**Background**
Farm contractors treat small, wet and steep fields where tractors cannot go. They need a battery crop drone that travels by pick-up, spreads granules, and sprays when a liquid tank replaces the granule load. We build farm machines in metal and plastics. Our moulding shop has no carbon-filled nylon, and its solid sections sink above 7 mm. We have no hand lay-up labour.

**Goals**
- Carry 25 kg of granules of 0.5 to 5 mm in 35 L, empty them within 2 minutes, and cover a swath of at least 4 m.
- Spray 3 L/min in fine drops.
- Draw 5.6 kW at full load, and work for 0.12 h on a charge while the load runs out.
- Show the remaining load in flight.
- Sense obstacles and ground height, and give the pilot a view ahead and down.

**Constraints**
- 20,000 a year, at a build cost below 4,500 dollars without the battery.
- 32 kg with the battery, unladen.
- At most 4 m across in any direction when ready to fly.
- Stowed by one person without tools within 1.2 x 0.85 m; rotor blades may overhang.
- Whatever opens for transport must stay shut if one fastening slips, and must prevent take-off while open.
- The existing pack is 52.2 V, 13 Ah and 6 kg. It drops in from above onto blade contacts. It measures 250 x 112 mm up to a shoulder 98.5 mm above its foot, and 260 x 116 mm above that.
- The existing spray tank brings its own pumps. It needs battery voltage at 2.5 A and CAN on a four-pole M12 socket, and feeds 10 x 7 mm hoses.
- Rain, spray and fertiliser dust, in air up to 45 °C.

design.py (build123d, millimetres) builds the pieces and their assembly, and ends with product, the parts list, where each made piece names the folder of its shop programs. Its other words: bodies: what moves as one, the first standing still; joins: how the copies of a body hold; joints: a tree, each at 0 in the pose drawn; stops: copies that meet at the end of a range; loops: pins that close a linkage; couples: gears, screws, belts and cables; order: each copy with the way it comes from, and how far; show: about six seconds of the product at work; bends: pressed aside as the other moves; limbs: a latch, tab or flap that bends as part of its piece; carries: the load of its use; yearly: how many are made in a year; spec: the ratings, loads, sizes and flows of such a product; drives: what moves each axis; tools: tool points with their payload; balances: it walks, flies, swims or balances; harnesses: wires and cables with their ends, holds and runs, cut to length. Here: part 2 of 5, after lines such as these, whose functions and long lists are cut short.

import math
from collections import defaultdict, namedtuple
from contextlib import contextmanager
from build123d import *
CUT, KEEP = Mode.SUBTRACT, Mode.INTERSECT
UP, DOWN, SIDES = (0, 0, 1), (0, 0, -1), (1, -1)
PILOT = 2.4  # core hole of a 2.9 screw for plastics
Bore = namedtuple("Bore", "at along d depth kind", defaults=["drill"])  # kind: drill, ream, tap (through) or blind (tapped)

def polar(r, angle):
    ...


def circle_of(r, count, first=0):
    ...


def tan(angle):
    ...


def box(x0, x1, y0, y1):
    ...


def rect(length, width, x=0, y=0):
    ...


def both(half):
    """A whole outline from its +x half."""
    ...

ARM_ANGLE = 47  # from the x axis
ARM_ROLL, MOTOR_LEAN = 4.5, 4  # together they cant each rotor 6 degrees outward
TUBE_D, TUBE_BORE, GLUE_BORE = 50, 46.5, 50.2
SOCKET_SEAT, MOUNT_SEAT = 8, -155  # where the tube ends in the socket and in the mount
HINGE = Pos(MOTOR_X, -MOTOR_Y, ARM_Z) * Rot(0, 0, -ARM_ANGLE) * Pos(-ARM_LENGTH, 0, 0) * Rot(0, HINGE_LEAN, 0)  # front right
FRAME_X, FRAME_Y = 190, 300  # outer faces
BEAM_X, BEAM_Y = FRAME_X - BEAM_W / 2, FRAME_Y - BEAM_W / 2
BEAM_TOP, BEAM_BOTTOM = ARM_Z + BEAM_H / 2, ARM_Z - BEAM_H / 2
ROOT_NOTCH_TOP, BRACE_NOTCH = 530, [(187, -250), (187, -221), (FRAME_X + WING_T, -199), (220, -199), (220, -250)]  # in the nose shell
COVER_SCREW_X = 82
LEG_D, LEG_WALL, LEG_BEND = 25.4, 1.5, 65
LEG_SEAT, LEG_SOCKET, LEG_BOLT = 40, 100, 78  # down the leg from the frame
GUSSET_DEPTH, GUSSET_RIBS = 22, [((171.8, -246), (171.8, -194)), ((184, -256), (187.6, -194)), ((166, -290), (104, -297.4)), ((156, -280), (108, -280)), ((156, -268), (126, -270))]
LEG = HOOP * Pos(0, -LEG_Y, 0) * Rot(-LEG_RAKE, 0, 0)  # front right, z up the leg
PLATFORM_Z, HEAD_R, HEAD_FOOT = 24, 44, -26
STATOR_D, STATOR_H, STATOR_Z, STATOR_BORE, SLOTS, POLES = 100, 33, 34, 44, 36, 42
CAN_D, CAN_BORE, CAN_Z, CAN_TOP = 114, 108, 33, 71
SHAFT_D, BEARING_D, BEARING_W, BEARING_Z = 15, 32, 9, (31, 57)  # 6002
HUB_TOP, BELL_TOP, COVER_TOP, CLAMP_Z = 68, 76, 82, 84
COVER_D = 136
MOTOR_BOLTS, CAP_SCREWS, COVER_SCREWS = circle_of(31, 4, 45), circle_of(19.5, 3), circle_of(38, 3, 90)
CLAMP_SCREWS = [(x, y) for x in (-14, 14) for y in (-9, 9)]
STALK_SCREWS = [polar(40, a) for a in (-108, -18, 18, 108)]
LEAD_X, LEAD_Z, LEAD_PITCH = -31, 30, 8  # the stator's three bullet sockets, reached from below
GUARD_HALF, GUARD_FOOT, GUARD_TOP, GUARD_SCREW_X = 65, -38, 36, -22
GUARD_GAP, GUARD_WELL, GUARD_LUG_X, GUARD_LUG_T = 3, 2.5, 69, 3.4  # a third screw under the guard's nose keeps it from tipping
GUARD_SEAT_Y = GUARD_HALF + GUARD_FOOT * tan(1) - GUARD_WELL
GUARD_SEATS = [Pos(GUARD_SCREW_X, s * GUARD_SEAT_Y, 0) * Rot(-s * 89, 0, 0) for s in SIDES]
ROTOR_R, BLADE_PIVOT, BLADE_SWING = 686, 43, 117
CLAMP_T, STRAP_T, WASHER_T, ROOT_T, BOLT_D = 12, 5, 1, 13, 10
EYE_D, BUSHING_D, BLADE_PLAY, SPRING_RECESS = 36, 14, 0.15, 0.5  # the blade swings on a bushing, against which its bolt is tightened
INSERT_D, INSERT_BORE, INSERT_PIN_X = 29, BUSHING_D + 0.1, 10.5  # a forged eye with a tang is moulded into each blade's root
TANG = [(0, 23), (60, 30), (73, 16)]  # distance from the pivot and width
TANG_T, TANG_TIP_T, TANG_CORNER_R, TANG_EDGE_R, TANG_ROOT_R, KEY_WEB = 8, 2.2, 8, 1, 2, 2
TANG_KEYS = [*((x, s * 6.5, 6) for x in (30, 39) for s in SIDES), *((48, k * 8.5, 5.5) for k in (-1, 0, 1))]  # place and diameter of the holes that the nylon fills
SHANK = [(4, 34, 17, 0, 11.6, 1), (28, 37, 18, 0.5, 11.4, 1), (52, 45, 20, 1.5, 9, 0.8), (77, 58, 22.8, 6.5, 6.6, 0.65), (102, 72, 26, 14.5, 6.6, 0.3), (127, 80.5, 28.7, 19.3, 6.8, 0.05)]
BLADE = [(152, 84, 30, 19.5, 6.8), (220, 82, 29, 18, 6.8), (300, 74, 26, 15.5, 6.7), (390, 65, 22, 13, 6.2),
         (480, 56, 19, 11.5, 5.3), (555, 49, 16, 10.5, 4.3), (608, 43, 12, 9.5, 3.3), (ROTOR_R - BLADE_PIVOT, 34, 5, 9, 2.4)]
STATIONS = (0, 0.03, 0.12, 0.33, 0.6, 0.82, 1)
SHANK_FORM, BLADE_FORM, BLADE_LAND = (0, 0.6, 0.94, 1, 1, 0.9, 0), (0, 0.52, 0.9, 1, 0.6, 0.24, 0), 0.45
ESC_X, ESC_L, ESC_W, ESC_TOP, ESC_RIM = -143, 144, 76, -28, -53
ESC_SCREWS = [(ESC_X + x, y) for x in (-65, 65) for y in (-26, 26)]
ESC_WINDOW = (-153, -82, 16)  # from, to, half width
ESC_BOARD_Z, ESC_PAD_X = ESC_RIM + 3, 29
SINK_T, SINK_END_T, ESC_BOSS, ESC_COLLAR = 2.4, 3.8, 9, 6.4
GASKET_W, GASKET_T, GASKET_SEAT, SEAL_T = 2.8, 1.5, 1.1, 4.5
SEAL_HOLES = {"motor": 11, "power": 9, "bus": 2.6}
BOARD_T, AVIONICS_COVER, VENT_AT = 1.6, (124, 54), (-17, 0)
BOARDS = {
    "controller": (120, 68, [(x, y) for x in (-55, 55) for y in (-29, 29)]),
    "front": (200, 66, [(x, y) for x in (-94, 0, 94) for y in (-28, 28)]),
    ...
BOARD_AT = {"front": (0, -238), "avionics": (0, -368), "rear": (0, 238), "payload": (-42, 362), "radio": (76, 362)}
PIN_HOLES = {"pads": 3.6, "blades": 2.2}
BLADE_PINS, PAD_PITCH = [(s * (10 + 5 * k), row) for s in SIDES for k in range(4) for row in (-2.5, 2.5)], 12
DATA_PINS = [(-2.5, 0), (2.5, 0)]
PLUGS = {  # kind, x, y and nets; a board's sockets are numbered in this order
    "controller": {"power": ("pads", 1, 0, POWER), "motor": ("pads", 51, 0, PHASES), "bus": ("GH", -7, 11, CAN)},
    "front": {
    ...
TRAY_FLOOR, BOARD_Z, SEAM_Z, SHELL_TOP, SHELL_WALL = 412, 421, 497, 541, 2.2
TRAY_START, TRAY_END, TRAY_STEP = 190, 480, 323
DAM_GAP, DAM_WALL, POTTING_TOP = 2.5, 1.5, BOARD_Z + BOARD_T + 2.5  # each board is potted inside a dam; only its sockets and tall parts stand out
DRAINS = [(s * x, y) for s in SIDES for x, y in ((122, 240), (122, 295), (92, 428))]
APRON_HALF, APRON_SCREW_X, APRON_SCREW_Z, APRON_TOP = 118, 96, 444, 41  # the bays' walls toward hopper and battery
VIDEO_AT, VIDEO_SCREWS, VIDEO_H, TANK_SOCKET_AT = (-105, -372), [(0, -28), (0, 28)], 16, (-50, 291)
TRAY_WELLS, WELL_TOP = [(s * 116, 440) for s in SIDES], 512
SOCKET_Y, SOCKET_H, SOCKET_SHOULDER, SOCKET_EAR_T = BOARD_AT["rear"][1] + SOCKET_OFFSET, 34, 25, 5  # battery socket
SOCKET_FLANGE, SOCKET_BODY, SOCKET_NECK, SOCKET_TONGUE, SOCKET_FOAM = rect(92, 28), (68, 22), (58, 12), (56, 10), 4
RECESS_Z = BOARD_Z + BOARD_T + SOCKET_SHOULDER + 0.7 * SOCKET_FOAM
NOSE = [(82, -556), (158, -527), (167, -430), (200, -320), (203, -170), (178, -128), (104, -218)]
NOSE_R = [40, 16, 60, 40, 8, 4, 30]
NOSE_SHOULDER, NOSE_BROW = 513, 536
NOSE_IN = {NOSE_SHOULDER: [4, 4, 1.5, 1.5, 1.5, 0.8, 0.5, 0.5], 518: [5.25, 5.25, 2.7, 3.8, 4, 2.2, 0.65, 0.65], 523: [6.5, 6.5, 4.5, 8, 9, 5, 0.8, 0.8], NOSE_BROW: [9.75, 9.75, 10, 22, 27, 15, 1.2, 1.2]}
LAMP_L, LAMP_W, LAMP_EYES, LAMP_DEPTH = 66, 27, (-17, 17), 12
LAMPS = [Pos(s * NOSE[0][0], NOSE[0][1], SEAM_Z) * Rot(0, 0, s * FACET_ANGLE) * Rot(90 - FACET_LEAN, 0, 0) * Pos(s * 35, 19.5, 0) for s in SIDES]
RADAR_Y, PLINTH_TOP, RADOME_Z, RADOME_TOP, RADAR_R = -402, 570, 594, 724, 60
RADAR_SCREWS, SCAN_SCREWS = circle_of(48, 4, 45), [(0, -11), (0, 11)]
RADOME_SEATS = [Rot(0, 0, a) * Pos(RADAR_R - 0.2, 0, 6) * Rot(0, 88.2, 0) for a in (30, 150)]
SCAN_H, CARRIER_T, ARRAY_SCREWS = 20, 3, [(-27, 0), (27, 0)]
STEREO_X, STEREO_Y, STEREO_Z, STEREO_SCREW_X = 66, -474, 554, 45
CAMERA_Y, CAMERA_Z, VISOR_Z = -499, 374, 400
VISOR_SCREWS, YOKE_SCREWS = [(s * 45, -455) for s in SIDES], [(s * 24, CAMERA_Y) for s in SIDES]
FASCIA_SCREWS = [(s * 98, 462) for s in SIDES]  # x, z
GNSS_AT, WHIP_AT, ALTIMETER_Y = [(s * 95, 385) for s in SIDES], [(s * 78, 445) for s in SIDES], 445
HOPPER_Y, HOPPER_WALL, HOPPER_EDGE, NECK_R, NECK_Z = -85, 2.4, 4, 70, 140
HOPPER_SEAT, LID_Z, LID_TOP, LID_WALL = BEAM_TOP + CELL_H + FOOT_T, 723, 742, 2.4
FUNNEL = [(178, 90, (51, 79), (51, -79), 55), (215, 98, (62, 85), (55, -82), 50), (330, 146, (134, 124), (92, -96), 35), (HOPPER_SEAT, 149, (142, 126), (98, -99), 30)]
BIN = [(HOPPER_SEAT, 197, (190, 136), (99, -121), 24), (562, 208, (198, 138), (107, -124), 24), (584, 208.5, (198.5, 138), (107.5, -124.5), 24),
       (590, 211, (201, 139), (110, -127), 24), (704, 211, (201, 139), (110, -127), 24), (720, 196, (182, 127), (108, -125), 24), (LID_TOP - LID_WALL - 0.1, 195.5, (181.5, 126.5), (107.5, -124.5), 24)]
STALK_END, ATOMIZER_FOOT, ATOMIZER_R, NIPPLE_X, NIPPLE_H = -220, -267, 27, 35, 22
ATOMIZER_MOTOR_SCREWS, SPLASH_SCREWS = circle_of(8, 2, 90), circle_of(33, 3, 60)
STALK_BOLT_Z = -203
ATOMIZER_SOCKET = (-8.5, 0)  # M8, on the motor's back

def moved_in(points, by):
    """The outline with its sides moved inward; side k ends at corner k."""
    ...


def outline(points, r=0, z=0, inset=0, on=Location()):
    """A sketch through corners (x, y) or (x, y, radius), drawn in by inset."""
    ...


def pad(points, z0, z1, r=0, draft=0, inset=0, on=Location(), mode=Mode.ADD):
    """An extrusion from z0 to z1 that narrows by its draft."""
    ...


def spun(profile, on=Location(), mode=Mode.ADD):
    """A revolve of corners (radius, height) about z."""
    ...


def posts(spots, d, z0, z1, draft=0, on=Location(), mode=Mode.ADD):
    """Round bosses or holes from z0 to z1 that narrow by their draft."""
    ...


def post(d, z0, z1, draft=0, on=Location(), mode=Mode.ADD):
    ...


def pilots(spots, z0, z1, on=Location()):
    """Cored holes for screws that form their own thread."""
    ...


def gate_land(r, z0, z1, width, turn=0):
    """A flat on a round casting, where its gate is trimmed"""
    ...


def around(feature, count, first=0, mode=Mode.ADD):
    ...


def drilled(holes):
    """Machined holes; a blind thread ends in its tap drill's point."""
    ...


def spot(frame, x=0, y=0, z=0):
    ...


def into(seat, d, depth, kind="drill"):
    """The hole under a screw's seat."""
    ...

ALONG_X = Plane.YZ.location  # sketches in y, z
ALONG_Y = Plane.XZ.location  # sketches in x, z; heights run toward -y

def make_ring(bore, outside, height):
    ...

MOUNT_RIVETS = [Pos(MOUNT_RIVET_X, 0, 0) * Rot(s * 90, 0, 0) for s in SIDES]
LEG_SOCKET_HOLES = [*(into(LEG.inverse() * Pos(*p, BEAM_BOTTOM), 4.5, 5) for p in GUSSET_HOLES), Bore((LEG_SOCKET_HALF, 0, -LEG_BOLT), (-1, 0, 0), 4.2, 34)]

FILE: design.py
def leg_socket(hand, machined):
    """A sleeve for the hoop, under a ribbed gusset that ties the frame's corner."""
    frame = LEG.inverse()
    gusset = [(FRAME_X, -190), (168, -190), (150, -250), (100, -280), (100, -FRAME_Y), (FRAME_X, -FRAME_Y)]
    plan = [spot(frame, x, y, BEAM_BOTTOM)[:2] for x, y in gusset]
    with BuildPart() as ribs:
        for ends in GUSSET_RIBS:
            start, end = (Vector(spot(frame, *p, BEAM_BOTTOM)[:2]) for p in ends)
            pad(box(0, (end - start).length, -1.9, 1.9), 25, -50, 1, 0.6, on=Plane(start, x_dir=end - start, z_dir=UP).location)
        pad(box(0, 300, -400, 0), BEAM_BOTTOM - GUSSET_DEPTH, BEAM_BOTTOM - 2, on=frame, mode=KEEP)
    with BuildPart() as socket:
        pad(plan, 25, -25, 4, 1, inset=0.5)  # clear of the rear hinge roots
        pad(box(0, 300, -400, 0), BEAM_BOTTOM - 4, BEAM_BOTTOM + 50, on=frame, mode=KEEP)
        add(ribs.part)
        pad(rect(34, 52), 12, -LEG_SOCKET, 11, 0.6, inset=-12 * tan(0.6))
        split(bisect_by=Plane(frame * Pos(0, 0, BEAM_BOTTOM)), keep=Keep.BOTTOM)
        pad(rect(29, 47), 12, 3 - LEG_SEAT, 8.5, 0.6, mode=CUT)
        post(LEG_D + 0.1, -LEG_SEAT, -LEG_SOCKET, -0.5, mode=CUT)
        for s in SIDES:
            pad(both([(6.5, s * 15.6, 12), (13.6, s * 8), (13.6, s * 22.6, 8)]), 4 - LEG_SEAT, 3 - LEG_SOCKET, 1.4, 0.6, mode=CUT)
        if machined:
            drilled(LEG_SOCKET_HOLES)
        if hand < 0:
            mirror(about=Plane.YZ, mode=Mode.REPLACE)
    return socket.part


FAIRING_TOP, FAIRING_W = -38, 47
FAIRING_HALF = FAIRING_W / 2 - (LEG_SOCKET - LEG_BOLT) * tan(0.6)
FAIRING_HOLES = [Bore((FAIRING_HALF, 0, -LEG_BOLT), (-1, 0, 0), 4.2, FAIRING_W)]


def fairing_seat():
    return pad(rect(34, 52), FAIRING_TOP, -LEG_BOLT - 6, 11, 0.6, inset=-FAIRING_TOP * tan(0.6) - 0.15, mode=Mode.PRIVATE)


def make_leg_fairing(machined=True):
    """Covers a front leg's socket."""
    plan = rect(FAIRING_W, 76, 0, -7)
    with BuildPart() as fairing:
        pad(plan, -LEG_SOCKET, FAIRING_TOP, 15, 0.6)
        chamfer(fairing.edges().group_by(Axis.Z)[-1], 2)
        pad(plan, -LEG_SOCKET, FAIRING_TOP - 2.4, 15, 0.6, inset=2.1, mode=CUT)
        for x, y in circle_of(19.9, 2, 13) + circle_of(19.9, 2, -13):  # ribs beside the bolt
            pad(rect(5.4, 1.4, x, y), -LEG_BOLT - 6, FAIRING_TOP - 2.2, draft=-0.55)
        add(fairing_seat(), mode=CUT)
        if machined:
            drilled(FAIRING_HOLES)
    return fairing.part


def make_leg_socket_right(machined=True):
    return leg_socket(1, machined)


def make_leg_socket_left(machined=True):
    return leg_socket(-1, machined)


# Motor mounts, guards and speed controllers

LEAN = Rot(0, MOTOR_LEAN, 0)  # the motor's frame in the arm's
MOUNT_R, MOUNT_END = 27.6, -215
MOUNT_HOLES = [
    *(into(LEAN * Pos(*p, PLATFORM_Z), 5.3, 6) for p in MOTOR_BOLTS),
    *(Bore((*p, ESC_TOP), UP, 4, 9, "blind") for p in ESC_SCREWS),
    *(Bore((*p, HEAD_FOOT), UP, 3, 8, "blind") for p in STALK_SCREWS),
    *(into(seat * Pos(0, 0, -2), 4, 10, "blind") for seat in GUARD_SEATS),
    *(into(rivet * Pos(0, 0, MOUNT_R), 4.1, 5) for rivet in MOUNT_RIVETS),
]


def mount_core():
    with BuildPart() as core:
        spun([(0, MOUNT_END), (24.8, MOUNT_END), (24.15, MOUNT_SEAT), (23.6, MOUNT_SEAT), (22.2, -56), (17, -48), (16.6, -30), (0, -30)], on=ALONG_X)
    return core.part


def make_motor_mount(machined=True):
    """A sleeve for the tube and a cup under the motor; the controller hangs under a window in the sleeve."""
    x0, x1, half = ESC_WINDOW
    with BuildPart() as room:
        post(2 * HEAD_R - 5, HEAD_FOOT, 30, 1.5)
        split(bisect_by=Plane(LEAN * Pos(0, 0, PLATFORM_Z - 4)), keep=Keep.BOTTOM)
        posts(STALK_SCREWS, 7, HEAD_FOOT, 30, -1, mode=CUT)
    with BuildPart() as mount:
        post(2 * HEAD_R + 1, 0, 30, 1.5)
        split(bisect_by=Plane(LEAN * Pos(0, 0, PLATFORM_Z)), keep=Keep.BOTTOM)
        post(2 * HEAD_R + 1, 0, HEAD_FOOT, 1)
        spun([(0, MOUNT_END), (MOUNT_R, MOUNT_END), (MOUNT_R, MOUNT_SEAT), (25.2, -56), (20.5, -46), (20.5, -30), (0, -30)], on=ALONG_X)
        pad(box(x0 - 3, x1 + 3, -half - 3, half + 3), ESC_TOP, -12, 6, -1.5)
        posts(ESC_SCREWS, 8.5, ESC_TOP, 0, -1.5)
        pad(box(HEAD_R - 2, GUARD_LUG_X + 6, -8.5, 8.5), 0, GUARD_LUG_T, draft=0.6)
        posts([(GUARD_LUG_X, 0)], 3.6, GUARD_LUG_T, 0, 3, mode=CUT)
        for seat in GUARD_SEATS:
            post(9, -2, -30, on=seat)
        add([room.part, mount_core()], mode=CUT)
        pad(box(x0, x1, -half, half), ESC_TOP, -10, 4, 2, inset=1, mode=CUT)
        pad(rect(12, 2 * half + 10, (x0 + x1) / 2), ESC_TOP, ESC_TOP + 3, draft=5, mode=CUT)  # drains the sleeve
        posts([spot(LEAN, z=PLATFORM_Z - 2)[:2]], 48.4, 10, 30, 2, mode=CUT)  # for the bearing cap
        pad(rect(19, 29, LEAD_X + 3.5), 10, 30, 3, 2, mode=CUT)
        if machined:
            post(GLUE_BORE, MOUNT_END, MOUNT_SEAT, on=ALONG_X, mode=CUT)
            drilled(MOUNT_HOLES)
    return mount.part


GUARD_HOLES = [into(seat, 4.5, 3) for seat in GUARD_SEATS]


def guard_skin(wall):
    foot = [(-66, 40, 12), (-42, GUARD_HALF, 30), (38, GUARD_HALF, 60), (98, 22, 14)]
    crown = [(-62, 32, 12), (-32, 62.5, 30), (31, 62.5, 55), (68, 21, 14)]
    foot, crown = ([*half, *((x, -y, r) for x, y, r in reversed(half))] for half in (foot, crown))
    with BuildPart() as skin:
        loft([outline(foot, z=GUARD_FOOT, inset=wall), outline(foot, z=10 - wall / 3, inset=wall + (10 - GUARD_FOOT) * tan(1)), outline(crown, z=GUARD_TOP - wall, inset=wall * 0.7)], ruled=True)
    return skin.part


def guard_arch():
    return pad([(-29, GUARD_FOOT - 1), (29, GUARD_FOOT - 1), (27, 27, 24), (-27, 27, 24)], -80, -50, on=ALONG_X, mode=Mode.PRIVATE)


def make_motor_guard(machined=True):
    with BuildPart() as bosses:
        for s in SIDES:
            pad(rect(13, 8, GUARD_SCREW_X, s * (GUARD_SEAT_Y + 2)), -7, GUARD_TOP, 1, -1, inset=7 * tan(1))
        posts([(GUARD_LUG_X, 0)], 6, GUARD_LUG_T, GUARD_TOP, -0.6)
        add(guard_skin(1), mode=KEEP)
    with BuildPart() as guard:
        add(guard_skin(0))
        add(guard_skin(2), mode=CUT)
        add(bosses.part)
        pilots([(GUARD_LUG_X, 0)], GUARD_LUG_T, GUARD_LUG_T + 24)
        for seat in GUARD_SEATS:
            post(9, 0, GUARD_WELL + 1, -5, on=seat, mode=CUT)
        posts([spot(LEAN, z=GUARD_TOP - 3)[:2]], CAN_D + 2 * GUARD_GAP, 18, GUARD_TOP + 1, 0.5, mode=CUT)
        add(guard_arch(), mode=CUT)
        if machined:
            drilled(GUARD_HOLES)
    return guard.part


def case_recesses(side):
    """An oblong recess and an upright groove in one side of the controller's case."""
    with BuildPart() as recesses:
        for length, height, x in ((24, 7, 42), (5, 11, -34)):
            pad(rect(length, height, ESC_X + x, ESC_RIM + 9), side * (ESC_W / 2 - 0.75), side * ESC_W, min(length, height) / 2 - 0.2, -2, on=ALONG_Y)
    return recesses.part


def make_controller_case():
    """Shut by a gasket on the sink, and round the leads by a rubber seal in its roof."""
    x0, x1, half = ESC_WINDOW
    plan = rect(ESC_L, ESC_W, ESC_X)
    with BuildPart() as room:
        loft([outline(plan, 7, ESC_RIM, 1.8), outline(plan, 7, ESC_TOP - 8.4, 2.2), outline(rect(ESC_L - 3, ESC_W - 8, ESC_X), 6, ESC_TOP - 1.8, 1.6)], ruled=True)
        for x, y in ESC_SCREWS:
            pad(rect(12 + ESC_BOSS, ESC_BOSS, x + math.copysign(6, x - ESC_X), y), ESC_RIM, ESC_TOP, 4, -0.6, mode=CUT)
    with BuildPart() as case:
        loft([outline(plan, 7, ESC_RIM), outline(plan, 7, ESC_TOP - 8, 0.4), outline(rect(ESC_L - 3, ESC_W - 9, ESC_X), 6, ESC_TOP)], ruled=True)
        add([room.part, *map(case_recesses, SIDES)], mode=CUT)
        posts(ESC_SCREWS, 4.8, ESC_TOP, ESC_RIM, 0.5, mode=CUT)
        pad(box(x0, x1, -half, half), ESC_TOP, ESC_TOP - 3, 4, 1, mode=CUT)
    return case.part


def seal_hole(plug):
    _, x, y, _ = PLUGS["controller"][plug]
    return ESC_X + x, y


def make_controller_seal():
    """Threaded on the leads before they are soldered, and filled between them with silicone"""
    x0, x1, half = ESC_WINDOW
    with BuildPart() as seal:
        pad(box(x0, x1, -half, half), ESC_TOP - 1.8, ESC_TOP, 4, inset=-0.25)
        pad(box(x0, x1, -half, half), ESC_TOP - SEAL_T, ESC_TOP - 1.8, 4, inset=-2)
        for plug, d in SEAL_HOLES.items():
            posts([seal_hole(plug)], d, ESC_TOP, ESC_TOP - SEAL_T, mode=CUT)
    return seal.part


SINK_SCREWS = [(x - ESC_X, y) for x, y in ESC_SCREWS]
SINK_LAND = (2 * max(SINK_SCREWS)[0] - ESC_BOSS, ESC_W - 2 * GASKET_W)  # the gasket runs round the screws
CONTROLLER_GASKET = [(ESC_L, ESC_W, 7), (*SINK_LAND, 3)]  # length, width and corner radius, outside and inside
GASKET_HOLES = [(at, ESC_COLLAR + 0.2) for at in SINK_SCREWS]
SOCKET_GASKET = [(*SOCKET_BODY, 3), (*SOCKET_NECK, 2)]


def gasket(outside, inside, thickness, holes=()):
    with BuildPart() as part:
        for (length, width, r), mode in ((outside, Mode.ADD), (inside, CUT)):
            pad(rect(length, width), 0, thickness, r, mode=mode)
        for at, d in holes:
            posts([at], d, 0, thickness, mode=CUT)
    return part.part


def make_controller_gasket():
    return gasket(*CONTROLLER_GASKET, GASKET_T, GASKET_HOLES)


def make_socket_gasket():
    return gasket(*SOCKET_GASKET, SOCKET_FOAM)


SINK_HOLES = [Bore((x, y, 3), DOWN, 3, 5.5, "blind") for x, y in BOARDS["controller"][2]]


def make_controller_sink(machined=True):
    """The case's finned floor; its boss lies under the transistors. The case is tightened on four collars, which set the gasket's squeeze."""
    with BuildPart() as sink:
        pad(rect(ESC_L, ESC_W), -GASKET_SEAT, -SINK_T, 7, 1.5)
        pad(rect(*SINK_LAND), -GASKET_SEAT, 0, 3, 5, inset=0.2)
        posts(SINK_SCREWS, ESC_COLLAR, -GASKET_SEAT, 0, 2)
        for s in SIDES:
            pad(rect(12, ESC_W - 6, s * (ESC_L / 2 - 7.5)), -2, -SINK_END_T, 4, 3)
        posts(BOARDS["controller"][2], 6, -2, -6, 3)
        for y in (-21, -14, -7, 0, 7, 14, 21):
            pad(rect(104, 2.2, 0, y), -2, -9, 0.9, 3)
        pad(rect(34, 38, ESC_PAD_X), 0, 2, 3, 3)
        posts(BOARDS["controller"][2], 7.5, 0, 3, 3)
        posts(SINK_SCREWS, 4.3, 0, -SINK_END_T, -2, mode=CUT)
        if machined:
            drilled(SINK_HOLES)
    return sink.part


# Rotor motors

BASE_HOLES = [*(Bore((*p, PLATFORM_Z), UP, 5, 10, "tap") for p in MOTOR_BOLTS), *(Bore((*p, PLATFORM_Z), UP, 3, 5, "blind") for p in CAP_SCREWS)]


def make_motor_base(machined=True):
    """A vented flange with the hub that carries the stator outside and both bearings inside."""
    z, seat, hub, top = PLATFORM_Z, BEARING_D / 2, STATOR_BORE / 2, BEARING_Z[1] + BEARING_W
    with BuildPart() as base:
        spun([(seat - 0.3, z), (56.3, z), (56, z + 7.5), (54.2, z + 7.5), (53.9, z + 3, 1), (25.3, z + 3, 1), (25, STATOR_Z), (hub + 0.9, STATOR_Z), (hub + 0.3, HUB_TOP), (14, HUB_TOP), (14.1, top), (seat - 1, top)])
        posts(MOTOR_BOLTS, 9.6, z + 2, STATOR_Z - 0.7, 2)
        gate_land(56.3, z, z + 3, 13)
        posts(circle_of(45, 12, 15), 13, z, z + 4, 3, mode=CUT)
        pad(rect(10.5, 28, LEAD_X), z, z + 5, 3, 3, mode=CUT)
        if machined:
            post(BEARING_D, z, top, mode=CUT)
            post(BEARING_D + 1, z, z + 0.5, 45, mode=CUT)
            spun([(hub, STATOR_Z), (hub + 2, STATOR_Z), (hub + 2, HUB_TOP), (hub - 0.5, HUB_TOP), (hub, HUB_TOP - 0.5)], mode=CUT)
            drilled(BASE_HOLES)
    return base.part


def make_bearing_cap():
    z = PLATFORM_Z
    with BuildPart() as cap:
        spun([(0, z - 2.5), (23.3, z - 2.5), (23.4, z), (15.9, z), (15.7, BEARING_Z[0]), (13.6, BEARING_Z[0]), (13.2, z, 0.8), (0, z)])
        gate_land(23.4, z, z - 2.5, 5, 180)
        posts(CAP_SCREWS, 3.3, z, z - 2.5, -3, mode=CUT)
    return cap.part


SPACER_D, SPACER_WALL, SPACER_LENGTH = 31.75, 2, BEARING_Z[1] - BEARING_Z[0] - BEARING_W


def make_bearing_spacer():
    return make_ring(SPACER_D - 2 * SPACER_WALL, SPACER_D, SPACER_LENGTH)


SHAFT_FOOT, SHAFT_TOP, COLLAR_D, BELL_Z, BELL_BORE = 27, 100, 19, 70, 14.96
GROOVES = (BEARING_Z[0] - 1.1, CLAMP_Z + CLAMP_T)  # DIN 471: the rotor lifts against the upper circlip, and the lower one against the bearings


def make_motor_shaft():
    r, collar = SHAFT_D / 2, BEARING_Z[1] + BEARING_W
    with BuildPart() as shaft:
        spun([(0, SHAFT_FOOT), (r - 0.6, SHAFT_FOOT), (r, SHAFT_FOOT + 0.6), (r, collar), (COLLAR_D / 2, collar), (COLLAR_D / 2, BELL_Z), (r, BELL_Z), (r, SHAFT_TOP - 0.6), (r - 0.6, SHAFT_TOP), (0, SHAFT_TOP)])
        for z in GROOVES:
            spun(box(7.15, r + 1, z, z + 1.1), mode=CUT)
    return shaft.part


BELL_HOLES = [*(Bore((*p, CLAMP_Z), DOWN, 5, 13, "tap") for p in CLAMP_SCREWS), *(Bore((*p, BELL_TOP), DOWN, 3, 5, "tap") for p in COVER_SCREWS)]


def make_motor_bell(machined=True):
    r, spigot, web = CAN_D / 2, CAN_BORE / 2 - 0.02, BELL_TOP - 3.5
    with BuildPart() as bell:
        spun([(6.8, BELL_Z), (11.5, BELL_Z), (11.7, web, 1), (spigot - 2.6, web, 1), (spigot - 2.3, HUB_TOP), (spigot + 0.3, HUB_TOP), (spigot + 0.4, CAN_TOP), (r, CAN_TOP), (r - 0.2, BELL_TOP, 1), (12, BELL_TOP), (11.7, CLAMP_Z), (7.2, CLAMP_Z)])
        gate_land(r, CAN_TOP, CAN_TOP + 3, 8)
        posts(CLAMP_SCREWS, 10.6, BELL_TOP - 1, CLAMP_Z, 2)
        posts(CLAMP_SCREWS, 3.7, CLAMP_Z, web, 2, mode=CUT)
        posts(circle_of(37, 6), 23, BELL_TOP, web - 1, 3, mode=CUT)
        if machined:
            post(BELL_BORE, BELL_Z, CLAMP_Z, mode=CUT)
            spun(box(spigot, r + 1, HUB_TOP, CAN_TOP), mode=CUT)
            drilled(BELL_HOLES)
    return bell.part


def make_cooling_cover():
    """A fan on the bell that draws air up through the windings."""
    r = COVER_D / 2
    with BuildPart() as cover:
        spun([(23.5, COVER_TOP), (44, COVER_TOP), (r - 0.1, COVER_TOP - 2, 0.8), (r, COVER_TOP - 4), (44, COVER_TOP - 2), (23.4, COVER_TOP - 2)])
        around(pad(box(58, r - 0.8, -0.7, 0.7), COVER_TOP - 2.6, BELL_TOP - 3, 0.5, 1, mode=Mode.PRIVATE), 24)
        posts(COVER_SCREWS, 7, COVER_TOP - 1, BELL_TOP, 1)
        posts(COVER_SCREWS, 3.5, COVER_TOP, BELL_TOP, 1, mode=CUT)
    return cover.part


def make_stator():
    """Laminated core with its coils and their sockets."""
    top = STATOR_Z + STATOR_H
    with BuildPart() as stator:
        spun(box(STATOR_BORE / 2 + 0.02, 37, STATOR_Z, top))
        around(pad(box(36.5, 48.3, -3, 3), STATOR_Z - 3, top + 3, mode=Mode.PRIVATE), SLOTS)
        around(pad(box(48, STATOR_D / 2 - 0.1, -3.5, 3.5), STATOR_Z, top, mode=Mode.PRIVATE), SLOTS)
        pad(rect(8.5, 3 * LEAD_PITCH + 1, LEAD_X), LEAD_Z, STATOR_Z + 1, 4)
        posts([(LEAD_X, k * LEAD_PITCH) for k in (-1, 0, 1)], 5.5, LEAD_Z, LEAD_Z + 10, mode=CUT)
    return stator.part

def make_magnet_ring():
    with BuildPart() as ring:
        spun(box(CAN_BORE / 2, CAN_D / 2, CAN_Z, CAN_TOP))
        around(pad(box(STATOR_D / 2 + 0.7, CAN_BORE / 2 + 0.5, -3.2, 3.2), STATOR_Z, STATOR_Z + STATOR_H, mode=Mode.PRIVATE), POLES)
    return ring.part


# Rotors

CLAMP_PLAN = both([(20, -18, 30), (BLADE_PIVOT + 15, -14.5, 14), (BLADE_PIVOT + 15, 14.5, 14), (20, 18, 30)])
STRAP_PLAN = both([(14, -10, 20), (30, -15, 15), (BLADE_PIVOT + 15, -15, 14), (BLADE_PIVOT + 15, 15, 14), (30, 15, 15), (14, 10, 20)])
CLAMP_HOLES = [Bore((0, 0, CLAMP_T), DOWN, SHAFT_D + 0.1, CLAMP_T + 1, "ream"), *(Bore((*p, CLAMP_T), DOWN, 5.3, CLAMP_T + 1) for p in CLAMP_SCREWS),
               *(Bore((s * BLADE_PIVOT, 0, CLAMP_T), DOWN, BOLT_D, 3) for s in SIDES),  # locates the bolts' shoulders
               *(Bore((s * BLADE_PIVOT, 0, CLAMP_T), DOWN, 8, CLAMP_T + 1, "tap") for s in SIDES)]
STRAP_HOLES = [Bore((s * BLADE_PIVOT, 0, STRAP_T), DOWN, *hole) for hole in ((24.5, SPRING_RECESS), (BOLT_D, 6, "ream")) for s in SIDES]  # the recesses face the blades
FORGE_STOCK = 1


def forged_plate(plan, thickness, holes, machined):
    stock = 0 if machined else FORGE_STOCK
    with BuildPart() as plate:
        pad(plan, thickness / 2, thickness + stock, draft=5)
        pad(plan, thickness / 2, -stock, draft=5)
        if machined:
            drilled(holes)
    return plate.part


def make_blade_clamp(machined=True):
    return forged_plate(CLAMP_PLAN, CLAMP_T, CLAMP_HOLES, machined)


def make_blade_strap(machined=True):
    return forged_plate(STRAP_PLAN, STRAP_T, STRAP_HOLES, machined)


TANG_PLAN = [(x, s * width / 2, TANG_CORNER_R if x else 0) for s in SIDES for x, width in TANG[::s]]
INSERT_HOLES = [Bore((0, 0, ROOT_T), DOWN, INSERT_BORE, ROOT_T + 1, "ream"),
                Bore((INSERT_PIN_X, 0, ROOT_T), DOWN, 3, 4),  # a pin of the blade's mould enters here and aims the tang
                *(Bore((x, y, ROOT_T), DOWN, size, ROOT_T + 1) for x, y, size in TANG_KEYS)]
INSERT = Pos(0, 0, ROOT_T / 2) * Rot(180, 0, 0)  # in the blade's frame


def make_blade_insert(machined=True):
    """The eye takes the blade's pull to the bushing. The tang tapers, so that the shank bends without a kink at its end."""
    middle, high = Pos(0, 0, ROOT_T / 2), ROOT_T / 2 + (0 if machined else FORGE_STOCK)
    rim, end = INSERT_D / 2 - high * tan(5), TANG[-1][0] + 1
    with BuildPart() as insert:
        for s in SIDES:
            pad(TANG_PLAN, 0, s * TANG_T / 2, draft=5, on=middle)
        pad([(0, -TANG_T / 2), (end, -TANG_TIP_T / 2), (end, TANG_TIP_T / 2), (0, TANG_T / 2)], -INSERT_D, INSERT_D, on=middle * ALONG_Y, mode=KEEP)
        for x, y, size in TANG_KEYS:  # sunk from both sides with round mouths; the web is drilled out
            for s in SIDES:
                posts([(x, y)], size, s * KEY_WEB / 2, s * TANG_T / 2, -5, middle, CUT)
        fillet(insert.faces().sort_by(SortBy.AREA)[-2:].edges().filter_by_position(Axis.X, INSERT_D / 2, end), TANG_EDGE_R)
        spun([(0, -high), (rim, -high), (INSERT_D / 2, 0), (rim, high), (0, high)], middle * Rot(0, 0, 180))
        fillet(insert.edges(Select.NEW), TANG_ROOT_R)
        if machined:
            drilled(INSERT_HOLES)
    return insert.part


def aerofoil(x, chord, lead, pitch, thickness, oval=0):
    """A cambered section with a land at each edge. Its mass lies well forward, so that lift hardly twists the blade."""
    camber = 0.04 * max(chord - EYE_D, 0) * (1 - oval)
    skins = []
    for s in SIDES:
        points = []
        for u, in_shank, in_blade in zip(STATIONS, SHANK_FORM, BLADE_FORM):
            y, full = lead - u * chord, in_blade + oval * (in_shank - in_blade)
            points.append(Vector(x, y, y * tan(pitch) + 4 * camber * u * (1 - u) + s * (BLADE_LAND + (thickness / 2 - BLADE_LAND) * full)))
        skins.append(points)
    upper, lower = skins
    spacing = [0, 0.07, 0.18, 0.38, 0.63, 0.83, 1]
    return Face(Wire([Edge.make_spline(upper, parameters=spacing), Edge.make_line(upper[-1], lower[-1]), Edge.make_spline(lower, parameters=spacing), Edge.make_line(lower[0], upper[0])]))


def blade(hand, filled=False):
    """Moulded round the insert's eye and through its tang; the oval shank tapers into the solid aerofoil. Filled, it is the mould's cavity."""
    with BuildPart() as part:
        for rows in ([*SHANK, BLADE[0]], BLADE):
            loft([aerofoil(*row) for row in rows])
        for s in SIDES:
            post(EYE_D, 0, s * ROOT_T / 2, 1)
            gate_land(EYE_D / 2, 0, s * 2.8, 9, 180)
        post(INSERT_D - 3, -ROOT_T / 2, ROOT_T / 2, mode=CUT)  # the mould shuts on the insert's faces
        if not filled:
            add(INSERT * make_blade_insert(), mode=CUT)
        if hand < 0:
            mirror(about=Plane.XZ, mode=Mode.REPLACE)
    return part.part


def make_blade_ccw():
    return blade(1)


def make_blade_cw():
    return blade(-1)


# Atomizers

STALK_HOLES = [Bore((0, 18, STALK_BOLT_Z), (0, -1, 0), 4.2, 37)]
STALK_R = 17  # at its foot


def make_atomizer_stalk(machined=True):
    top, flange = STALK_R + (HEAD_FOOT - STALK_END) * tan(0.7), HEAD_FOOT - 3
    with BuildPart() as ribs:
        for angle in (s * a for s in SIDES for a in (27, 99, 117)):  # beside the screws
            pad(box(top - 1, HEAD_R - 0.5, -1.3, 1.3), flange + 1, flange - 26, 0.6, 0.6, on=Rot(0, 0, angle))
        spun([(0, HEAD_FOOT), (HEAD_R, HEAD_FOOT), (HEAD_R, flange - 3), (top - 0.6, flange - 25), (0, flange - 25)], mode=KEEP)
    with BuildPart() as stalk:
        spun([(STALK_R - 2.2, STALK_END), (STALK_R, STALK_END), (top, flange, 4), (HEAD_R, flange), (HEAD_R, HEAD_FOOT), (top - 2.2, HEAD_FOOT, 6)])
        add(ribs.part)
        posts(STALK_SCREWS, 3.4, HEAD_FOOT, flange, 1, mode=CUT)
        posts([(32, 0)], 12, HEAD_FOOT, flange - 1, 1, mode=CUT)  # for the hose
        posts([polar(33, a) for a in (-150, -63, 63, 150)], 14, HEAD_FOOT, flange - 1, 1, mode=CUT)  # cooling air for the rotor motor
        if machined:
            drilled(STALK_HOLES)
    return stalk.part


HOUSING_HALF = STALK_R + 3.2
HOUSING_HOLES = [Bore((0, HOUSING_HALF, STALK_BOLT_Z), (0, -1, 0), 4.2, 2 * HOUSING_HALF + 1)]


def make_atomizer_housing(machined=True):
    """A pocket for the motor under the stalk's socket, and a flange that the hose nipple passes."""
    r, foot, floor, top = ATOMIZER_R, ATOMIZER_FOOT, STALK_END - 2.5, STALK_END + 30
    with BuildPart() as housing:
        spun([(0, STALK_END), (STALK_R + 0.1, STALK_END), (STALK_R + 0.5, top), (STALK_R + 3, top), (STALK_R + 3.4, STALK_END), (r - 0.8, STALK_END - 2, 3), (r, foot + 3, 1), (41, foot + 3), (41, foot),
              (r - 2.4, foot), (r - 3.2, floor - 1.5, 1), (STALK_R + 2, floor), (0, floor)])
        posts([(NIPPLE_X, 0)], 8.8, foot, foot + 3, 1, mode=CUT)
        posts(SPLASH_SCREWS, 6.6, foot + 2, foot + 10, 1)
        pilots(SPLASH_SCREWS, foot, foot + 8.5)
        posts(ATOMIZER_MOTOR_SCREWS, 3.4, STALK_END, floor, 1, mode=CUT)
        posts([ATOMIZER_SOCKET], 12.4, STALK_END, floor, 1, mode=CUT)  # for the motor's plug
        if machined:
            drilled(HOUSING_HOLES)
    return housing.part


CHANNEL, CHANNEL_LID, SPOUT_X, SPOUT_DROP = box(9.8, NIPPLE_X + 2.6, -2.6, 2.6), 1.5, 12.5, 11


def make_splash_guard():
    """Shuts the housing. Its channel leads the liquid in to a spout over the disc's well; a tube keeps it off the shaft."""
    with BuildPart() as guard:
        spun([(4.8, 0), (41.5, 0), (41.3, -7), (39.4, -7), (39.2, -2.5), (6.9, -2.5), (6.7, 1 - SPOUT_DROP), (4.7, 1 - SPOUT_DROP)])
        pad(CHANNEL, -2, -7.5, 2.4, 1, inset=-3.2)
        posts([(SPOUT_X, 0)], 7, -7, -SPOUT_DROP, 1)
        pad(CHANNEL, 0, -CHANNEL_LID, 2.4, 1, inset=-1.8, mode=CUT)
        pad(CHANNEL, 0, -5.5, 2.4, 1, mode=CUT)
        posts([(SPOUT_X, 0)], 4.2, -5, -SPOUT_DROP, 1, mode=CUT)
        posts(SPLASH_SCREWS, 3.3, 0, -2.5, 1, mode=CUT)
    return guard.part


def make_hose_nipple():
    """A barb for the 7 mm hose, on the lid that is welded ultrasonically over the guard's channel."""
    with BuildPart() as nipple:
        pad(CHANNEL, 0, -CHANNEL_LID, 2.4, inset=-1.5)
        spun([(0, 0), (3.5, 0), (3.5, 16), (4.2, 16), (3.3, NIPPLE_H), (0, NIPPLE_H)], on=Pos(NIPPLE_X, 0))
        posts([(NIPPLE_X, 0)], 4.6, -CHANNEL_LID, NIPPLE_H, 0.6, mode=CUT)
    return nipple.part


def make_atomizer_disc():
    """A smooth dish with a toothed rim; z = 0 is the shaft's shoulder."""
    with BuildPart() as disc:
        spun([(2.55, 0), (5.5, 0), (5.7, -4, 1), (16, -4, 6), (35.9, -1.6), (36, -3.6), (16, -6, 6), (2.55, -6)])
        pad(box(2.05, 3, -1.6, 1.6), 0, -6)  # bears on the shaft's flat
        around(pad(box(29, 35.3, -0.6, 0.6), -3, 1, 0.4, 1, mode=Mode.PRIVATE), 30)
    return disc.part


# Nose and tail

def nose_plan(z):
    by = NOSE_IN.get(z, [0] * 8)
    corners = moved_in(both(NOSE), [*by, *by[-2:0:-1]])
    return [(x, y, r) for (x, y, _), r in zip(corners, NOSE_R + NOSE_R[::-1])]


PLINTH = both([(84, -501, 9), (84, -395, 30), (40, -326, 30)])


def nose_skin(wall):
    top = both([(80, -484, 8), (76, -400, 30), (32, -336, 30)])
    with BuildPart() as skin:
        loft([outline(nose_plan(SEAM_Z), z=SEAM_Z, inset=wall), *(outline(nose_plan(z), z=z - 0.45 * wall, inset=0.92 * wall) for z in NOSE_IN),
              outline(nose_plan(NOSE_BROW), z=SHELL_TOP - 1.6 - 0.8 * wall, inset=2.8 + 0.6 * wall), outline(nose_plan(NOSE_BROW), z=SHELL_TOP - wall, inset=6.5 + 0.2 * wall)], ruled=True)
        loft([outline(PLINTH, z=SHELL_TOP - 3, inset=wall), outline(top, z=PLINTH_TOP - 2 - 0.5 * wall, inset=wall * 0.9), outline(top, z=PLINTH_TOP - wall, inset=3 + 0.3 * wall)], ruled=True)
    return skin.part


def frame_notches(end):
    """Room for the beams and the hinge roots in the skirt of a cover; end is -1 at the nose, 1 at the tail."""
    with BuildPart() as notches:
        for s in SIDES:
            pad(rect(34, 150, s * (BEAM_X + 2), end * 170), SEAM_Z - 1, BEAM_TOP + 1.5, draft=3)
            root = Pos(s * HINGE.position.X, -end * HINGE.position.Y) * Rot(0, 0, 90 - s * (90 - end * ARM_ANGLE))
            pad(box(-132, 0, -33, 33), SEAM_Z - 1, ROOT_NOTCH_TOP if end < 0 else BEAM_TOP + 3, draft=3, on=root)
            if end < 0:
                pad([(s * x, y) for x, y in BRACE_NOTCH], SEAM_Z - 1, ROOT_NOTCH_TOP, draft=3)
        if end < 0:
            pad(rect(24, 30, 0, -220), SEAM_Z - 1, HOPPER_SEAT + 1, draft=3)  # for the front load cell
    return notches.part


def cover_fixings(end):
    """Two wells down to the crossbeam, and two bosses that the tray is screwed to."""
    wells, bosses = [(s * COVER_SCREW_X, end * BEAM_Y) for s in SIDES], [(x, end * y) for x, y in TRAY_WELLS]
    posts(wells, 14, SHELL_TOP - 1, BEAM_TOP, 1)
    posts(wells, 10, SHELL_TOP, BEAM_TOP + 2.5, 1, mode=CUT)
    posts(wells, 4.5, BEAM_TOP + 2.5, BEAM_TOP, 1, mode=CUT)
    posts(bosses, 7, SHELL_TOP - 1, WELL_TOP, 0.6)
    pilots(bosses, WELL_TOP, SHELL_TOP - 3)


def nose_windows():
    """For the stereo camera and the lamps; all open straight ahead."""
    with BuildPart() as windows:
        posts([(s * STEREO_X, STEREO_Z) for s in SIDES], 15.4, -STEREO_Y + 10, 600, -1, on=ALONG_Y)
        posts([(s * STEREO_X, STEREO_Z) for s in SIDES], 21, -STEREO_Y + 17, 600, -1, on=ALONG_Y)
        for lamp in LAMPS:
            extrude(Pos(0, 3, 0) * outline(rect(LAMP_L - 2.8, LAMP_W - 2.8), LAMP_W / 2 - 1.8, -1.1, on=lamp), 70, dir=(0, -1, 0))
    return windows.part


def make_nose_shell():
    bosses = [(s * STEREO_SCREW_X, STEREO_Y) for s in SIDES]
    with BuildPart() as seam:  # round the radar's plinth
        pad(PLINTH, SHELL_TOP - 0.7, SHELL_TOP + 0.1, draft=-10, inset=-2)
        pad(PLINTH, SHELL_TOP - 0.7, SHELL_TOP + 0.1, draft=10, inset=-0.8, mode=CUT)
    with BuildPart() as shell:
        add(nose_skin(0))
        add([nose_skin(SHELL_WALL), seam.part], mode=CUT)
        add(frame_notches(-1), mode=CUT)
        cover_fixings(-1)
        posts(bosses, 6.6, PLINTH_TOP - 1, STEREO_Z + 2, 1)
        pilots(bosses, STEREO_Z + 2, PLINTH_TOP - 3)
        posts(RADAR_SCREWS, 4.5, PLINTH_TOP, PLINTH_TOP - 3, 1, on=Pos(0, RADAR_Y), mode=CUT)
        posts([(0, RADAR_Y)], 40, PLINTH_TOP, PLINTH_TOP - 3, 1, mode=CUT)
        add(nose_windows(), mode=CUT)
    return shell.part


def tail_skin(wall):
    plan = both([(196, 190, 8), (196, 320, 40), (165, 400, 60), (161, TRAY_END + 1, 20)])
    crown = both([(178, 192, 8), (176, 315, 40), (146, 395, 60), (138, TRAY_END - 18, 20)])
    with BuildPart() as skin:
        loft([outline(plan, z=SEAM_Z, inset=wall), outline(plan, z=NOSE_SHOULDER - 0.4 * wall, inset=1 + wall), outline(crown, z=SHELL_TOP - 2 - 0.5 * wall, inset=wall * 0.9),
              outline(crown, z=SHELL_TOP - wall, inset=4 + 0.3 * wall)], ruled=True)
    return skin.part


RECESS = box(-38, 38, TRAY_START - 20, SOCKET_Y + 14)


def plug_recess():
    """Takes the battery's plug. It is shut off from the bay, and drains forward over the tray's wall"""
    return pad(RECESS, RECESS_Z + SHELL_WALL, SHELL_TOP + 1, 5, -0.6, mode=Mode.PRIVATE)


def make_rear_cover():
    with BuildPart() as room:
        add(tail_skin(1))
        pad(box(-60, 60, TRAY_START - 4, BEAM_Y), SEAM_Z, RECESS_Z, draft=1)
    with BuildPart() as lining:
        pad(RECESS, RECESS_Z, SHELL_TOP, 5, -0.6, inset=-SHELL_WALL)
        add(room.part, mode=KEEP)
    with BuildPart() as cover:
        add(tail_skin(0))
        add(tail_skin(SHELL_WALL), mode=CUT)
        add(lining.part)
        add([frame_notches(1), plug_recess()], mode=CUT)
        pad(rect(*SOCKET_NECK, 0, SOCKET_Y), RECESS_Z, RECESS_Z + 3, 2, -1, inset=-1.2, mode=CUT)
        cover_fixings(1)
        posts(GNSS_AT, 10.4, SHELL_TOP, SHELL_TOP - 3, 1, mode=CUT)
    return cover.part


def tray_skin(end, wall):
    rows = [(TRAY_FLOOR + wall, 133, 5, 0.4), (TRAY_FLOOR + 7 + 0.4 * wall, 141, 1.4, 1), (SEAM_Z, 160, 0, 1)]
    with BuildPart() as skin:
        loft([outline(box(-half, half, end * (TRAY_START + back), end * (TRAY_END - back)), 18, z, wall * share) for z, half, back, share in rows], ruled=True)
    return skin.part


def tray_step(end):
    """Room for the crossbeam and the cables, and deeper for the ribs of the leg sockets. The rear tray keeps its wall on both sides of the battery's plug."""
    with BuildPart() as step:
        pad(box(-200, 200, end * 100, end * TRAY_STEP), BEAM_BOTTOM - 5, SEAM_Z + 1, draft=-3)
        pad(box(-200, 200, end * 264, end * (TRAY_STEP - 8)), BEAM_BOTTOM - GUSSET_DEPTH - 1, BEAM_BOTTOM, draft=-3)
        if end > 0:
            for x0, x1 in ((-APRON_HALF, -41.5), (41.5, APRON_HALF)):
                pad(box(x0, x1, 90, TRAY_START + 10), BEAM_BOTTOM - 5, SEAM_Z + 1, draft=1, mode=CUT)
    return step.part


def board_holes(name):
    return [(BOARD_AT[name][0] + x, BOARD_AT[name][1] + y) for x, y in BOARDS[name][2]]


def dam_plan(name):
    length, width, _ = BOARDS[name]
    return rect(length + 2 * DAM_GAP, width + 2 * DAM_GAP, *BOARD_AT[name])


def tray(end, boards):
    """The drained tub that hangs under a crossbeam and carries the boards, each in a dam for its potting."""
    floor = TRAY_FLOOR + SHELL_WALL
    with BuildPart() as part:
        add(tray_skin(end, 0))
        add(tray_skin(end, SHELL_WALL), mode=CUT)
        add(tray_step(end), mode=CUT)
        for wells, top, hole in (([(s * COVER_SCREW_X, end * BEAM_Y) for s in SIDES], BEAM_BOTTOM, 4.5), ([(x, end * y) for x, y in TRAY_WELLS], WELL_TOP, 3.3)):
            posts(wells, 13, top, TRAY_FLOOR + 1, -1.5)
            posts(wells, 9, top - 2.5, TRAY_FLOOR, -1.5, mode=CUT)
            posts(wells, hole, top, top - 2.5, -1, mode=CUT)
        for name in boards:
            pad(dam_plan(name), floor - 1, POTTING_TOP + 0.5, 5, 0.6, inset=-DAM_WALL)
            pad(dam_plan(name), floor, POTTING_TOP + 0.5, 5, -0.6, mode=CUT)
        posts([(x, end * y) for x, y in DRAINS], 6, TRAY_FLOOR, floor + 1, 1, mode=CUT)
        stands = [p for name in boards for p in board_holes(name)]
        posts(stands, 6.6, floor - 1, BOARD_Z, 1)
        pilots(stands, BOARD_Z, floor - 0.4)
    return part.part


def make_potting(name):
    """Soft silicone, poured round a board once it is screwed down and tested; it peels off for repair"""
    floor, (length, width, _), at = TRAY_FLOOR + SHELL_WALL, BOARDS[name], Pos(*BOARD_AT[name])
    with BuildPart() as potting:
        pad(dam_plan(name), floor, POTTING_TOP, 5, -0.6)
        posts(board_holes(name), 6.6, floor, POTTING_TOP, mode=CUT)
        pad(rect(length, width), BOARD_Z, BOARD_Z + BOARD_T, board_corner(name), on=at, mode=CUT)
        for kind, x, y, _ in PLUGS[name].values():
            if kind in ("blades", "U.FL"):
                pad(SOCKET_FLANGE if kind == "blades" else rect(8, 20, 0, 6), BOARD_Z + BOARD_T, POTTING_TOP, 3, on=at * Pos(x, y), mode=CUT)
        if name == "avionics":
            pad(AVIONICS_FLANGE, BOARD_Z + BOARD_T, POTTING_TOP, 5, on=at, mode=CUT)
    return potting.part


APRON = Pos(0, -TRAY_START - 0.95, APRON_SCREW_Z) * Rot(-1.6, 0, 0)  # on the nose tray's drafted wall
APRON_SEATS = [APRON * Pos(s * APRON_SCREW_X, SHELL_WALL, 0) * Rot(-90.6, 0, 0) for s in SIDES]
APRON_HOLES = [into(APRON.inverse() * seat, 3.3, 3) for seat in APRON_SEATS]


def make_apron(machined=True):
    """Shuts the nose toward the hopper; its roof reaches under the shell's rim"""
    top = APRON_TOP
    with BuildPart() as apron:
        pad(box(-APRON_HALF, APRON_HALF, 0, SHELL_WALL), top, -7, draft=0.6, inset=-top * tan(0.6))
        pad(both([(APRON_HALF - 20, -35), (APRON_HALF, -12), (APRON_HALF, SHELL_WALL)]), top, top - SHELL_WALL, draft=0.6, inset=-top * tan(0.6))
        if machined:
            drilled(APRON_HOLES)
    return apron.part


FASCIA_SEATS = [Pos(x, -TRAY_END + SHELL_WALL + 0.46, z) * Rot(-89, 0, 0) for x, z in FASCIA_SCREWS]
NOSE_TRAY_HOLES = [*(into(seat * Pos(0, 0, -SHELL_WALL) * Rot(180, 0, 0), 3.3, 4) for seat in FASCIA_SEATS), *(into(seat * Pos(0, 0, -SHELL_WALL), PILOT, 12) for seat in APRON_SEATS)]
CAMERA_HOLE = (0, CAMERA_Y + 34)


def make_nose_tray(machined=True):
    with BuildPart() as ribs:  # for the apron's screws
        for s in SIDES:
            pad(rect(5.8, 12, s * APRON_SCREW_X, -TRAY_START - 6), TRAY_FLOOR, BEAM_BOTTOM - 6, 1, 0.55)
        add(tray_skin(-1, 1), mode=KEEP)
    with BuildPart() as part:
        add(tray(-1, ("front", "avionics")))
        add(ribs.part)
        posts(VIDEO_SCREWS, 6.6, TRAY_FLOOR + 1, BOARD_Z, 1, on=Pos(*VIDEO_AT))
        pilots(VIDEO_SCREWS, BOARD_Z, TRAY_FLOOR + 1.8, on=Pos(*VIDEO_AT))
        posts(VISOR_SCREWS, 6.6, TRAY_FLOOR + 1, TRAY_FLOOR + 11, 1)
        pilots(VISOR_SCREWS, TRAY_FLOOR, TRAY_FLOOR + 9)
        posts([CAMERA_HOLE], 14, TRAY_FLOOR, TRAY_FLOOR + 3, 1, mode=CUT)
        if machined:
            drilled(NOSE_TRAY_HOLES)
    return part.part


ALTIMETER_SCREWS = [(s * 32, ALTIMETER_Y) for s in SIDES]
PAYLOAD_HOLE = (-20, 291)


def make_rear_tray():
    with BuildPart() as part:
        add(tray(1, ("rear", "payload", "radio")))
        for spots, d in ((WHIP_AT, 10.4), (ALTIMETER_SCREWS, 3.4), ([(0, ALTIMETER_Y)], 14), ([PAYLOAD_HOLE], 20), ([TANK_SOCKET_AT], 12.4)):
            posts(spots, d, TRAY_FLOOR, TRAY_FLOOR + 3, 1, mode=CUT)
    return part.part


def fascia_skin(wall):
    # height, front corner, outer corner
    rows = [(358 + wall, (30, -511), (47, -502)), (387 + 0.7 * wall, (72, -520), (114, -503)), (413 + 0.4 * wall, (78, -528), (141, -506)), (480, (81, -553), (154, -525)), (SEAM_Z, NOSE[0], NOSE[1])]
    drafted = Pos(0, -TRAY_END, rows[0][0]) * Rot(-1, 0, 0) * Pos(0, TRAY_END, -rows[0][0])
    with BuildPart() as skin:
        loft([outline(both([(*front, 20), (*outer, 10), (outer[0] + (-TRAY_END - outer[1]) * 0.09, -TRAY_END + 10, 0)]), z=z, inset=wall, on=drafted if z == rows[0][0] else Location())
              for z, front, outer in rows], ruled=True)
    return skin.part


def make_fascia():
    """The chin under the lamps, with an arch for the pilot camera."""
    with BuildPart() as bosses:
        posts(FASCIA_SCREWS, 5.4, TRAY_END - 0.35, 570, -0.5, on=ALONG_Y)
        add(fascia_skin(1), mode=KEEP)
    with BuildPart() as seam:  # above the chin
        pad(rect(400, 1.2, 0, 419), TRAY_END - 5, 570, on=ALONG_Y)
        add(fascia_skin(0.7), mode=CUT)
    with BuildPart() as fascia:
        add(fascia_skin(0))
        add([fascia_skin(SHELL_WALL), seam.part], mode=CUT)
        split(bisect_by=Plane.XZ.offset(TRAY_END + 0.2))
        pad(both([(42, 350), (42, 394, 3), (78, 394, 4), (77, 420, 8), (46, 430, 2), (44, 440, 2)]), TRAY_END - 5, 570, on=ALONG_Y, mode=CUT)
        add(bosses.part)
        pilots(FASCIA_SCREWS, TRAY_END - 0.35, TRAY_END + 24, on=ALONG_Y)
    return fascia.part


def make_camera_visor():
    plan = both([(50, -526, 20), (74, -508, 8), (74, -432, 8)])
    with BuildPart() as visor:
        pad(plan, TRAY_FLOOR, VISOR_Z, draft=4)
        pad(plan, TRAY_FLOOR, VISOR_Z + 2.5, draft=4, inset=2.2, mode=CUT)
        posts(VISOR_SCREWS, 11, TRAY_FLOOR, VISOR_Z + 1, -1)
        posts(VISOR_SCREWS, 7, TRAY_FLOOR - 2.5, VISOR_Z, -1, mode=CUT)
        posts(VISOR_SCREWS, 3.3, TRAY_FLOOR, TRAY_FLOOR - 2.5, -1, mode=CUT)
        posts(YOKE_SCREWS, 3.4, VISOR_Z + 2.5, VISOR_Z, 1, mode=CUT)
        posts([CAMERA_HOLE], 12, VISOR_Z + 2.5, VISOR_Z, 1, mode=CUT)
    return visor.part


def make_lamp_housing():
    """A bezel with two reflector cups; z = 0 lies on the nose."""
    eyes = [(x, 0) for x in LAMP_EYES]
    with BuildPart() as lamp:
        pad(rect(LAMP_L, LAMP_W), 0, 2.2, LAMP_W / 2 - 0.3, 10)
        pad(rect(LAMP_L - 4, LAMP_W - 4), 0, -3, LAMP_W / 2 - 2.3, 1)
        pad(rect(LAMP_L - 6.6, LAMP_W - 6.6), -3, 0, LAMP_W / 2 - 3.6, 1, mode=CUT)
        posts(eyes, 19, 0, -LAMP_DEPTH, 19)
        post(6.6, 0, -LAMP_DEPTH, 1)
        posts(eyes, 20.3, 2.2, 0.9, mode=CUT)
        posts(eyes, 16.5, 0.9, -LAMP_DEPTH, 19, mode=CUT)
        pilots([(0, 0)], -LAMP_DEPTH, -1)
    return lamp.part


def make_lamp_lens():
    with BuildPart() as lens:
        spun([(0, 0), (10, 0), (9.98, 1.4), (4, 3.2, 14), (0, 3.2)])
    return lens.part


AVIONICS_FLANGE = rect(148, AVIONICS_COVER[1])


def make_avionics_cover():
    """A finned lid that shields the processor and the inertial sensors"""
    holes = BOARDS["avionics"][2]
    with BuildPart() as cover:
        pad(rect(*AVIONICS_COVER), 0, 9, 5, 2)
        pad(AVIONICS_FLANGE, 0, 2, 5, 2)
        pad(rect(*AVIONICS_COVER), 0, 7.4, 5, 3, inset=1.7, mode=CUT)
        for x in (8.5 * k for k in range(-6, 7)):
            if x != VENT_AT[0]:
                pad(rect(2, 46, x), 9, 14, 0.8, 3)
        posts([VENT_AT], 4, 9, 7, 3, mode=CUT)  # the barometer breathes through a membrane
        posts(holes, 3.3, 0, 2, -3, mode=CUT)
    return cover.part


def board_corner(name):
    return 9 if name == "lamp" else 3


def make_board(name):
    length, width, holes = BOARDS[name]
    with BuildPart() as board:
        pad(rect(length, width), 0, BOARD_T, board_corner(name))
        posts(holes, 3.2, 0, BOARD_T, mode=CUT)
        for kind, x, y, nets in PLUGS[name].values():
            if kind in PIN_HOLES:
                pins = BLADE_PINS + DATA_PINS if kind == "blades" else [(0, PAD_PITCH * (k - (len(nets) - 1) / 2)) for k in range(len(nets))]
                posts(pins, PIN_HOLES[kind], 0, BOARD_T, on=Pos(x, y), mode=CUT)
    return board.part


# Radar: z = 0 is the radome's rim

RADAR_FOOT = PLINTH_TOP - RADOME_Z
RADAR_BASE_HOLES = [*(Bore((*p, RADAR_FOOT), UP, 4, 9, "blind") for p in RADAR_SCREWS), *(into(seat * Pos(0, 0, -2.1), 3, 6, "tap") for seat in RADOME_SEATS)]
RADOME_HOLES = [into(seat, 3.4, 3) for seat in RADOME_SEATS]


def make_radar_base(machined=True):
    r = RADAR_R
    with BuildPart() as base:
        spun([(5, 0), (r - 6.4, 0, 1), (r - 5.9, 11), (r - 2.7, 11), (r - 2.35, 0), (r + 0.4, 0), (r + 1.2, RADAR_FOOT), (r - 0.8, RADAR_FOOT), (r - 1.8, -2, 1), (5.1, -2)])
        gate_land(r + 1.2, RADAR_FOOT, RADAR_FOOT + 3, 16, 90)
        posts(RADAR_SCREWS, 8, RADAR_FOOT, -1, -1.5)
        posts(SCAN_SCREWS, 3.4, 0, -2, -3, mode=CUT)
        if machined:
            drilled(RADAR_BASE_HOLES)
    return base.part


def make_radome(machined=True):
    r, top = RADAR_R, RADOME_TOP - RADOME_Z
    with BuildPart() as radome:
        spun([(r - 2, 0), (r, 0), (r - 4, top, 5), (0, top), (0, top - 2), (r - 5.94, top - 2, 3)])
        if machined:
            drilled(RADOME_HOLES)
    return radome.part


def make_array_carrier():
    """Turntable of the radar's antenna"""
    with BuildPart() as carrier:
        pad(both([(10, -17, 8), (35, -7, 5), (35, 7, 5), (10, 17, 8)]), 0, CARRIER_T, draft=1)
        posts([*SCAN_SCREWS, *ARRAY_SCREWS], 3.4, CARRIER_T, 0, 1, mode=CUT)
        post(8, CARRIER_T, 0, 1, mode=CUT)
    return carrier.part


# Hopper

def hopper_plan(row):
    _, side, rear, front, r = row
    return both([(*front, r), (side, 0, r), (*rear, r)])


def hopper_skin(wall, past=0):
    """The hopper as a solid, drawn in by wall; past lengthens both mouths."""
    ring = lambda row, up=0, inset=wall: outline(hopper_plan(row), z=row[0] + up, inset=inset)
    ledge = lambda row: [ring(row, wall, HOPPER_EDGE + 0.4 * wall), ring(row, HOPPER_EDGE + 0.5 * wall)]
    neck, shoulder = NECK_R - wall, FUNNEL[0][0]
    with BuildPart() as skin:
        spun([(0, NECK_Z - past), (neck, NECK_Z - past), (neck, shoulder - 3 + 0.4 * wall), (NECK_R + 3 - 0.4 * wall, shoulder + wall), (0, shoulder + wall)])
        loft([*ledge(FUNNEL[0]), *(ring(row, 0, 1.06 * wall) for row in FUNNEL[1:-1]), ring(FUNNEL[-1], 0.4 * wall - HOPPER_EDGE), ring(FUNNEL[-1], wall, 0.4 * wall - HOPPER_EDGE)], ruled=True)
        loft([*ledge(BIN[0]), *map(ring, BIN[1:-3]), *(ring(row, -0.4 * wall) for row in BIN[-3:-1]), ring(BIN[-1])], ruled=True)
        if past:
            pad(hopper_plan(BIN[-1]), BIN[-1][0], BIN[-1][0] + past, inset=wall)
    return skin.part


HOPPER_REAR, HOPPER_FRONT = BIN[-3][2][1], BIN[-3][3][1]
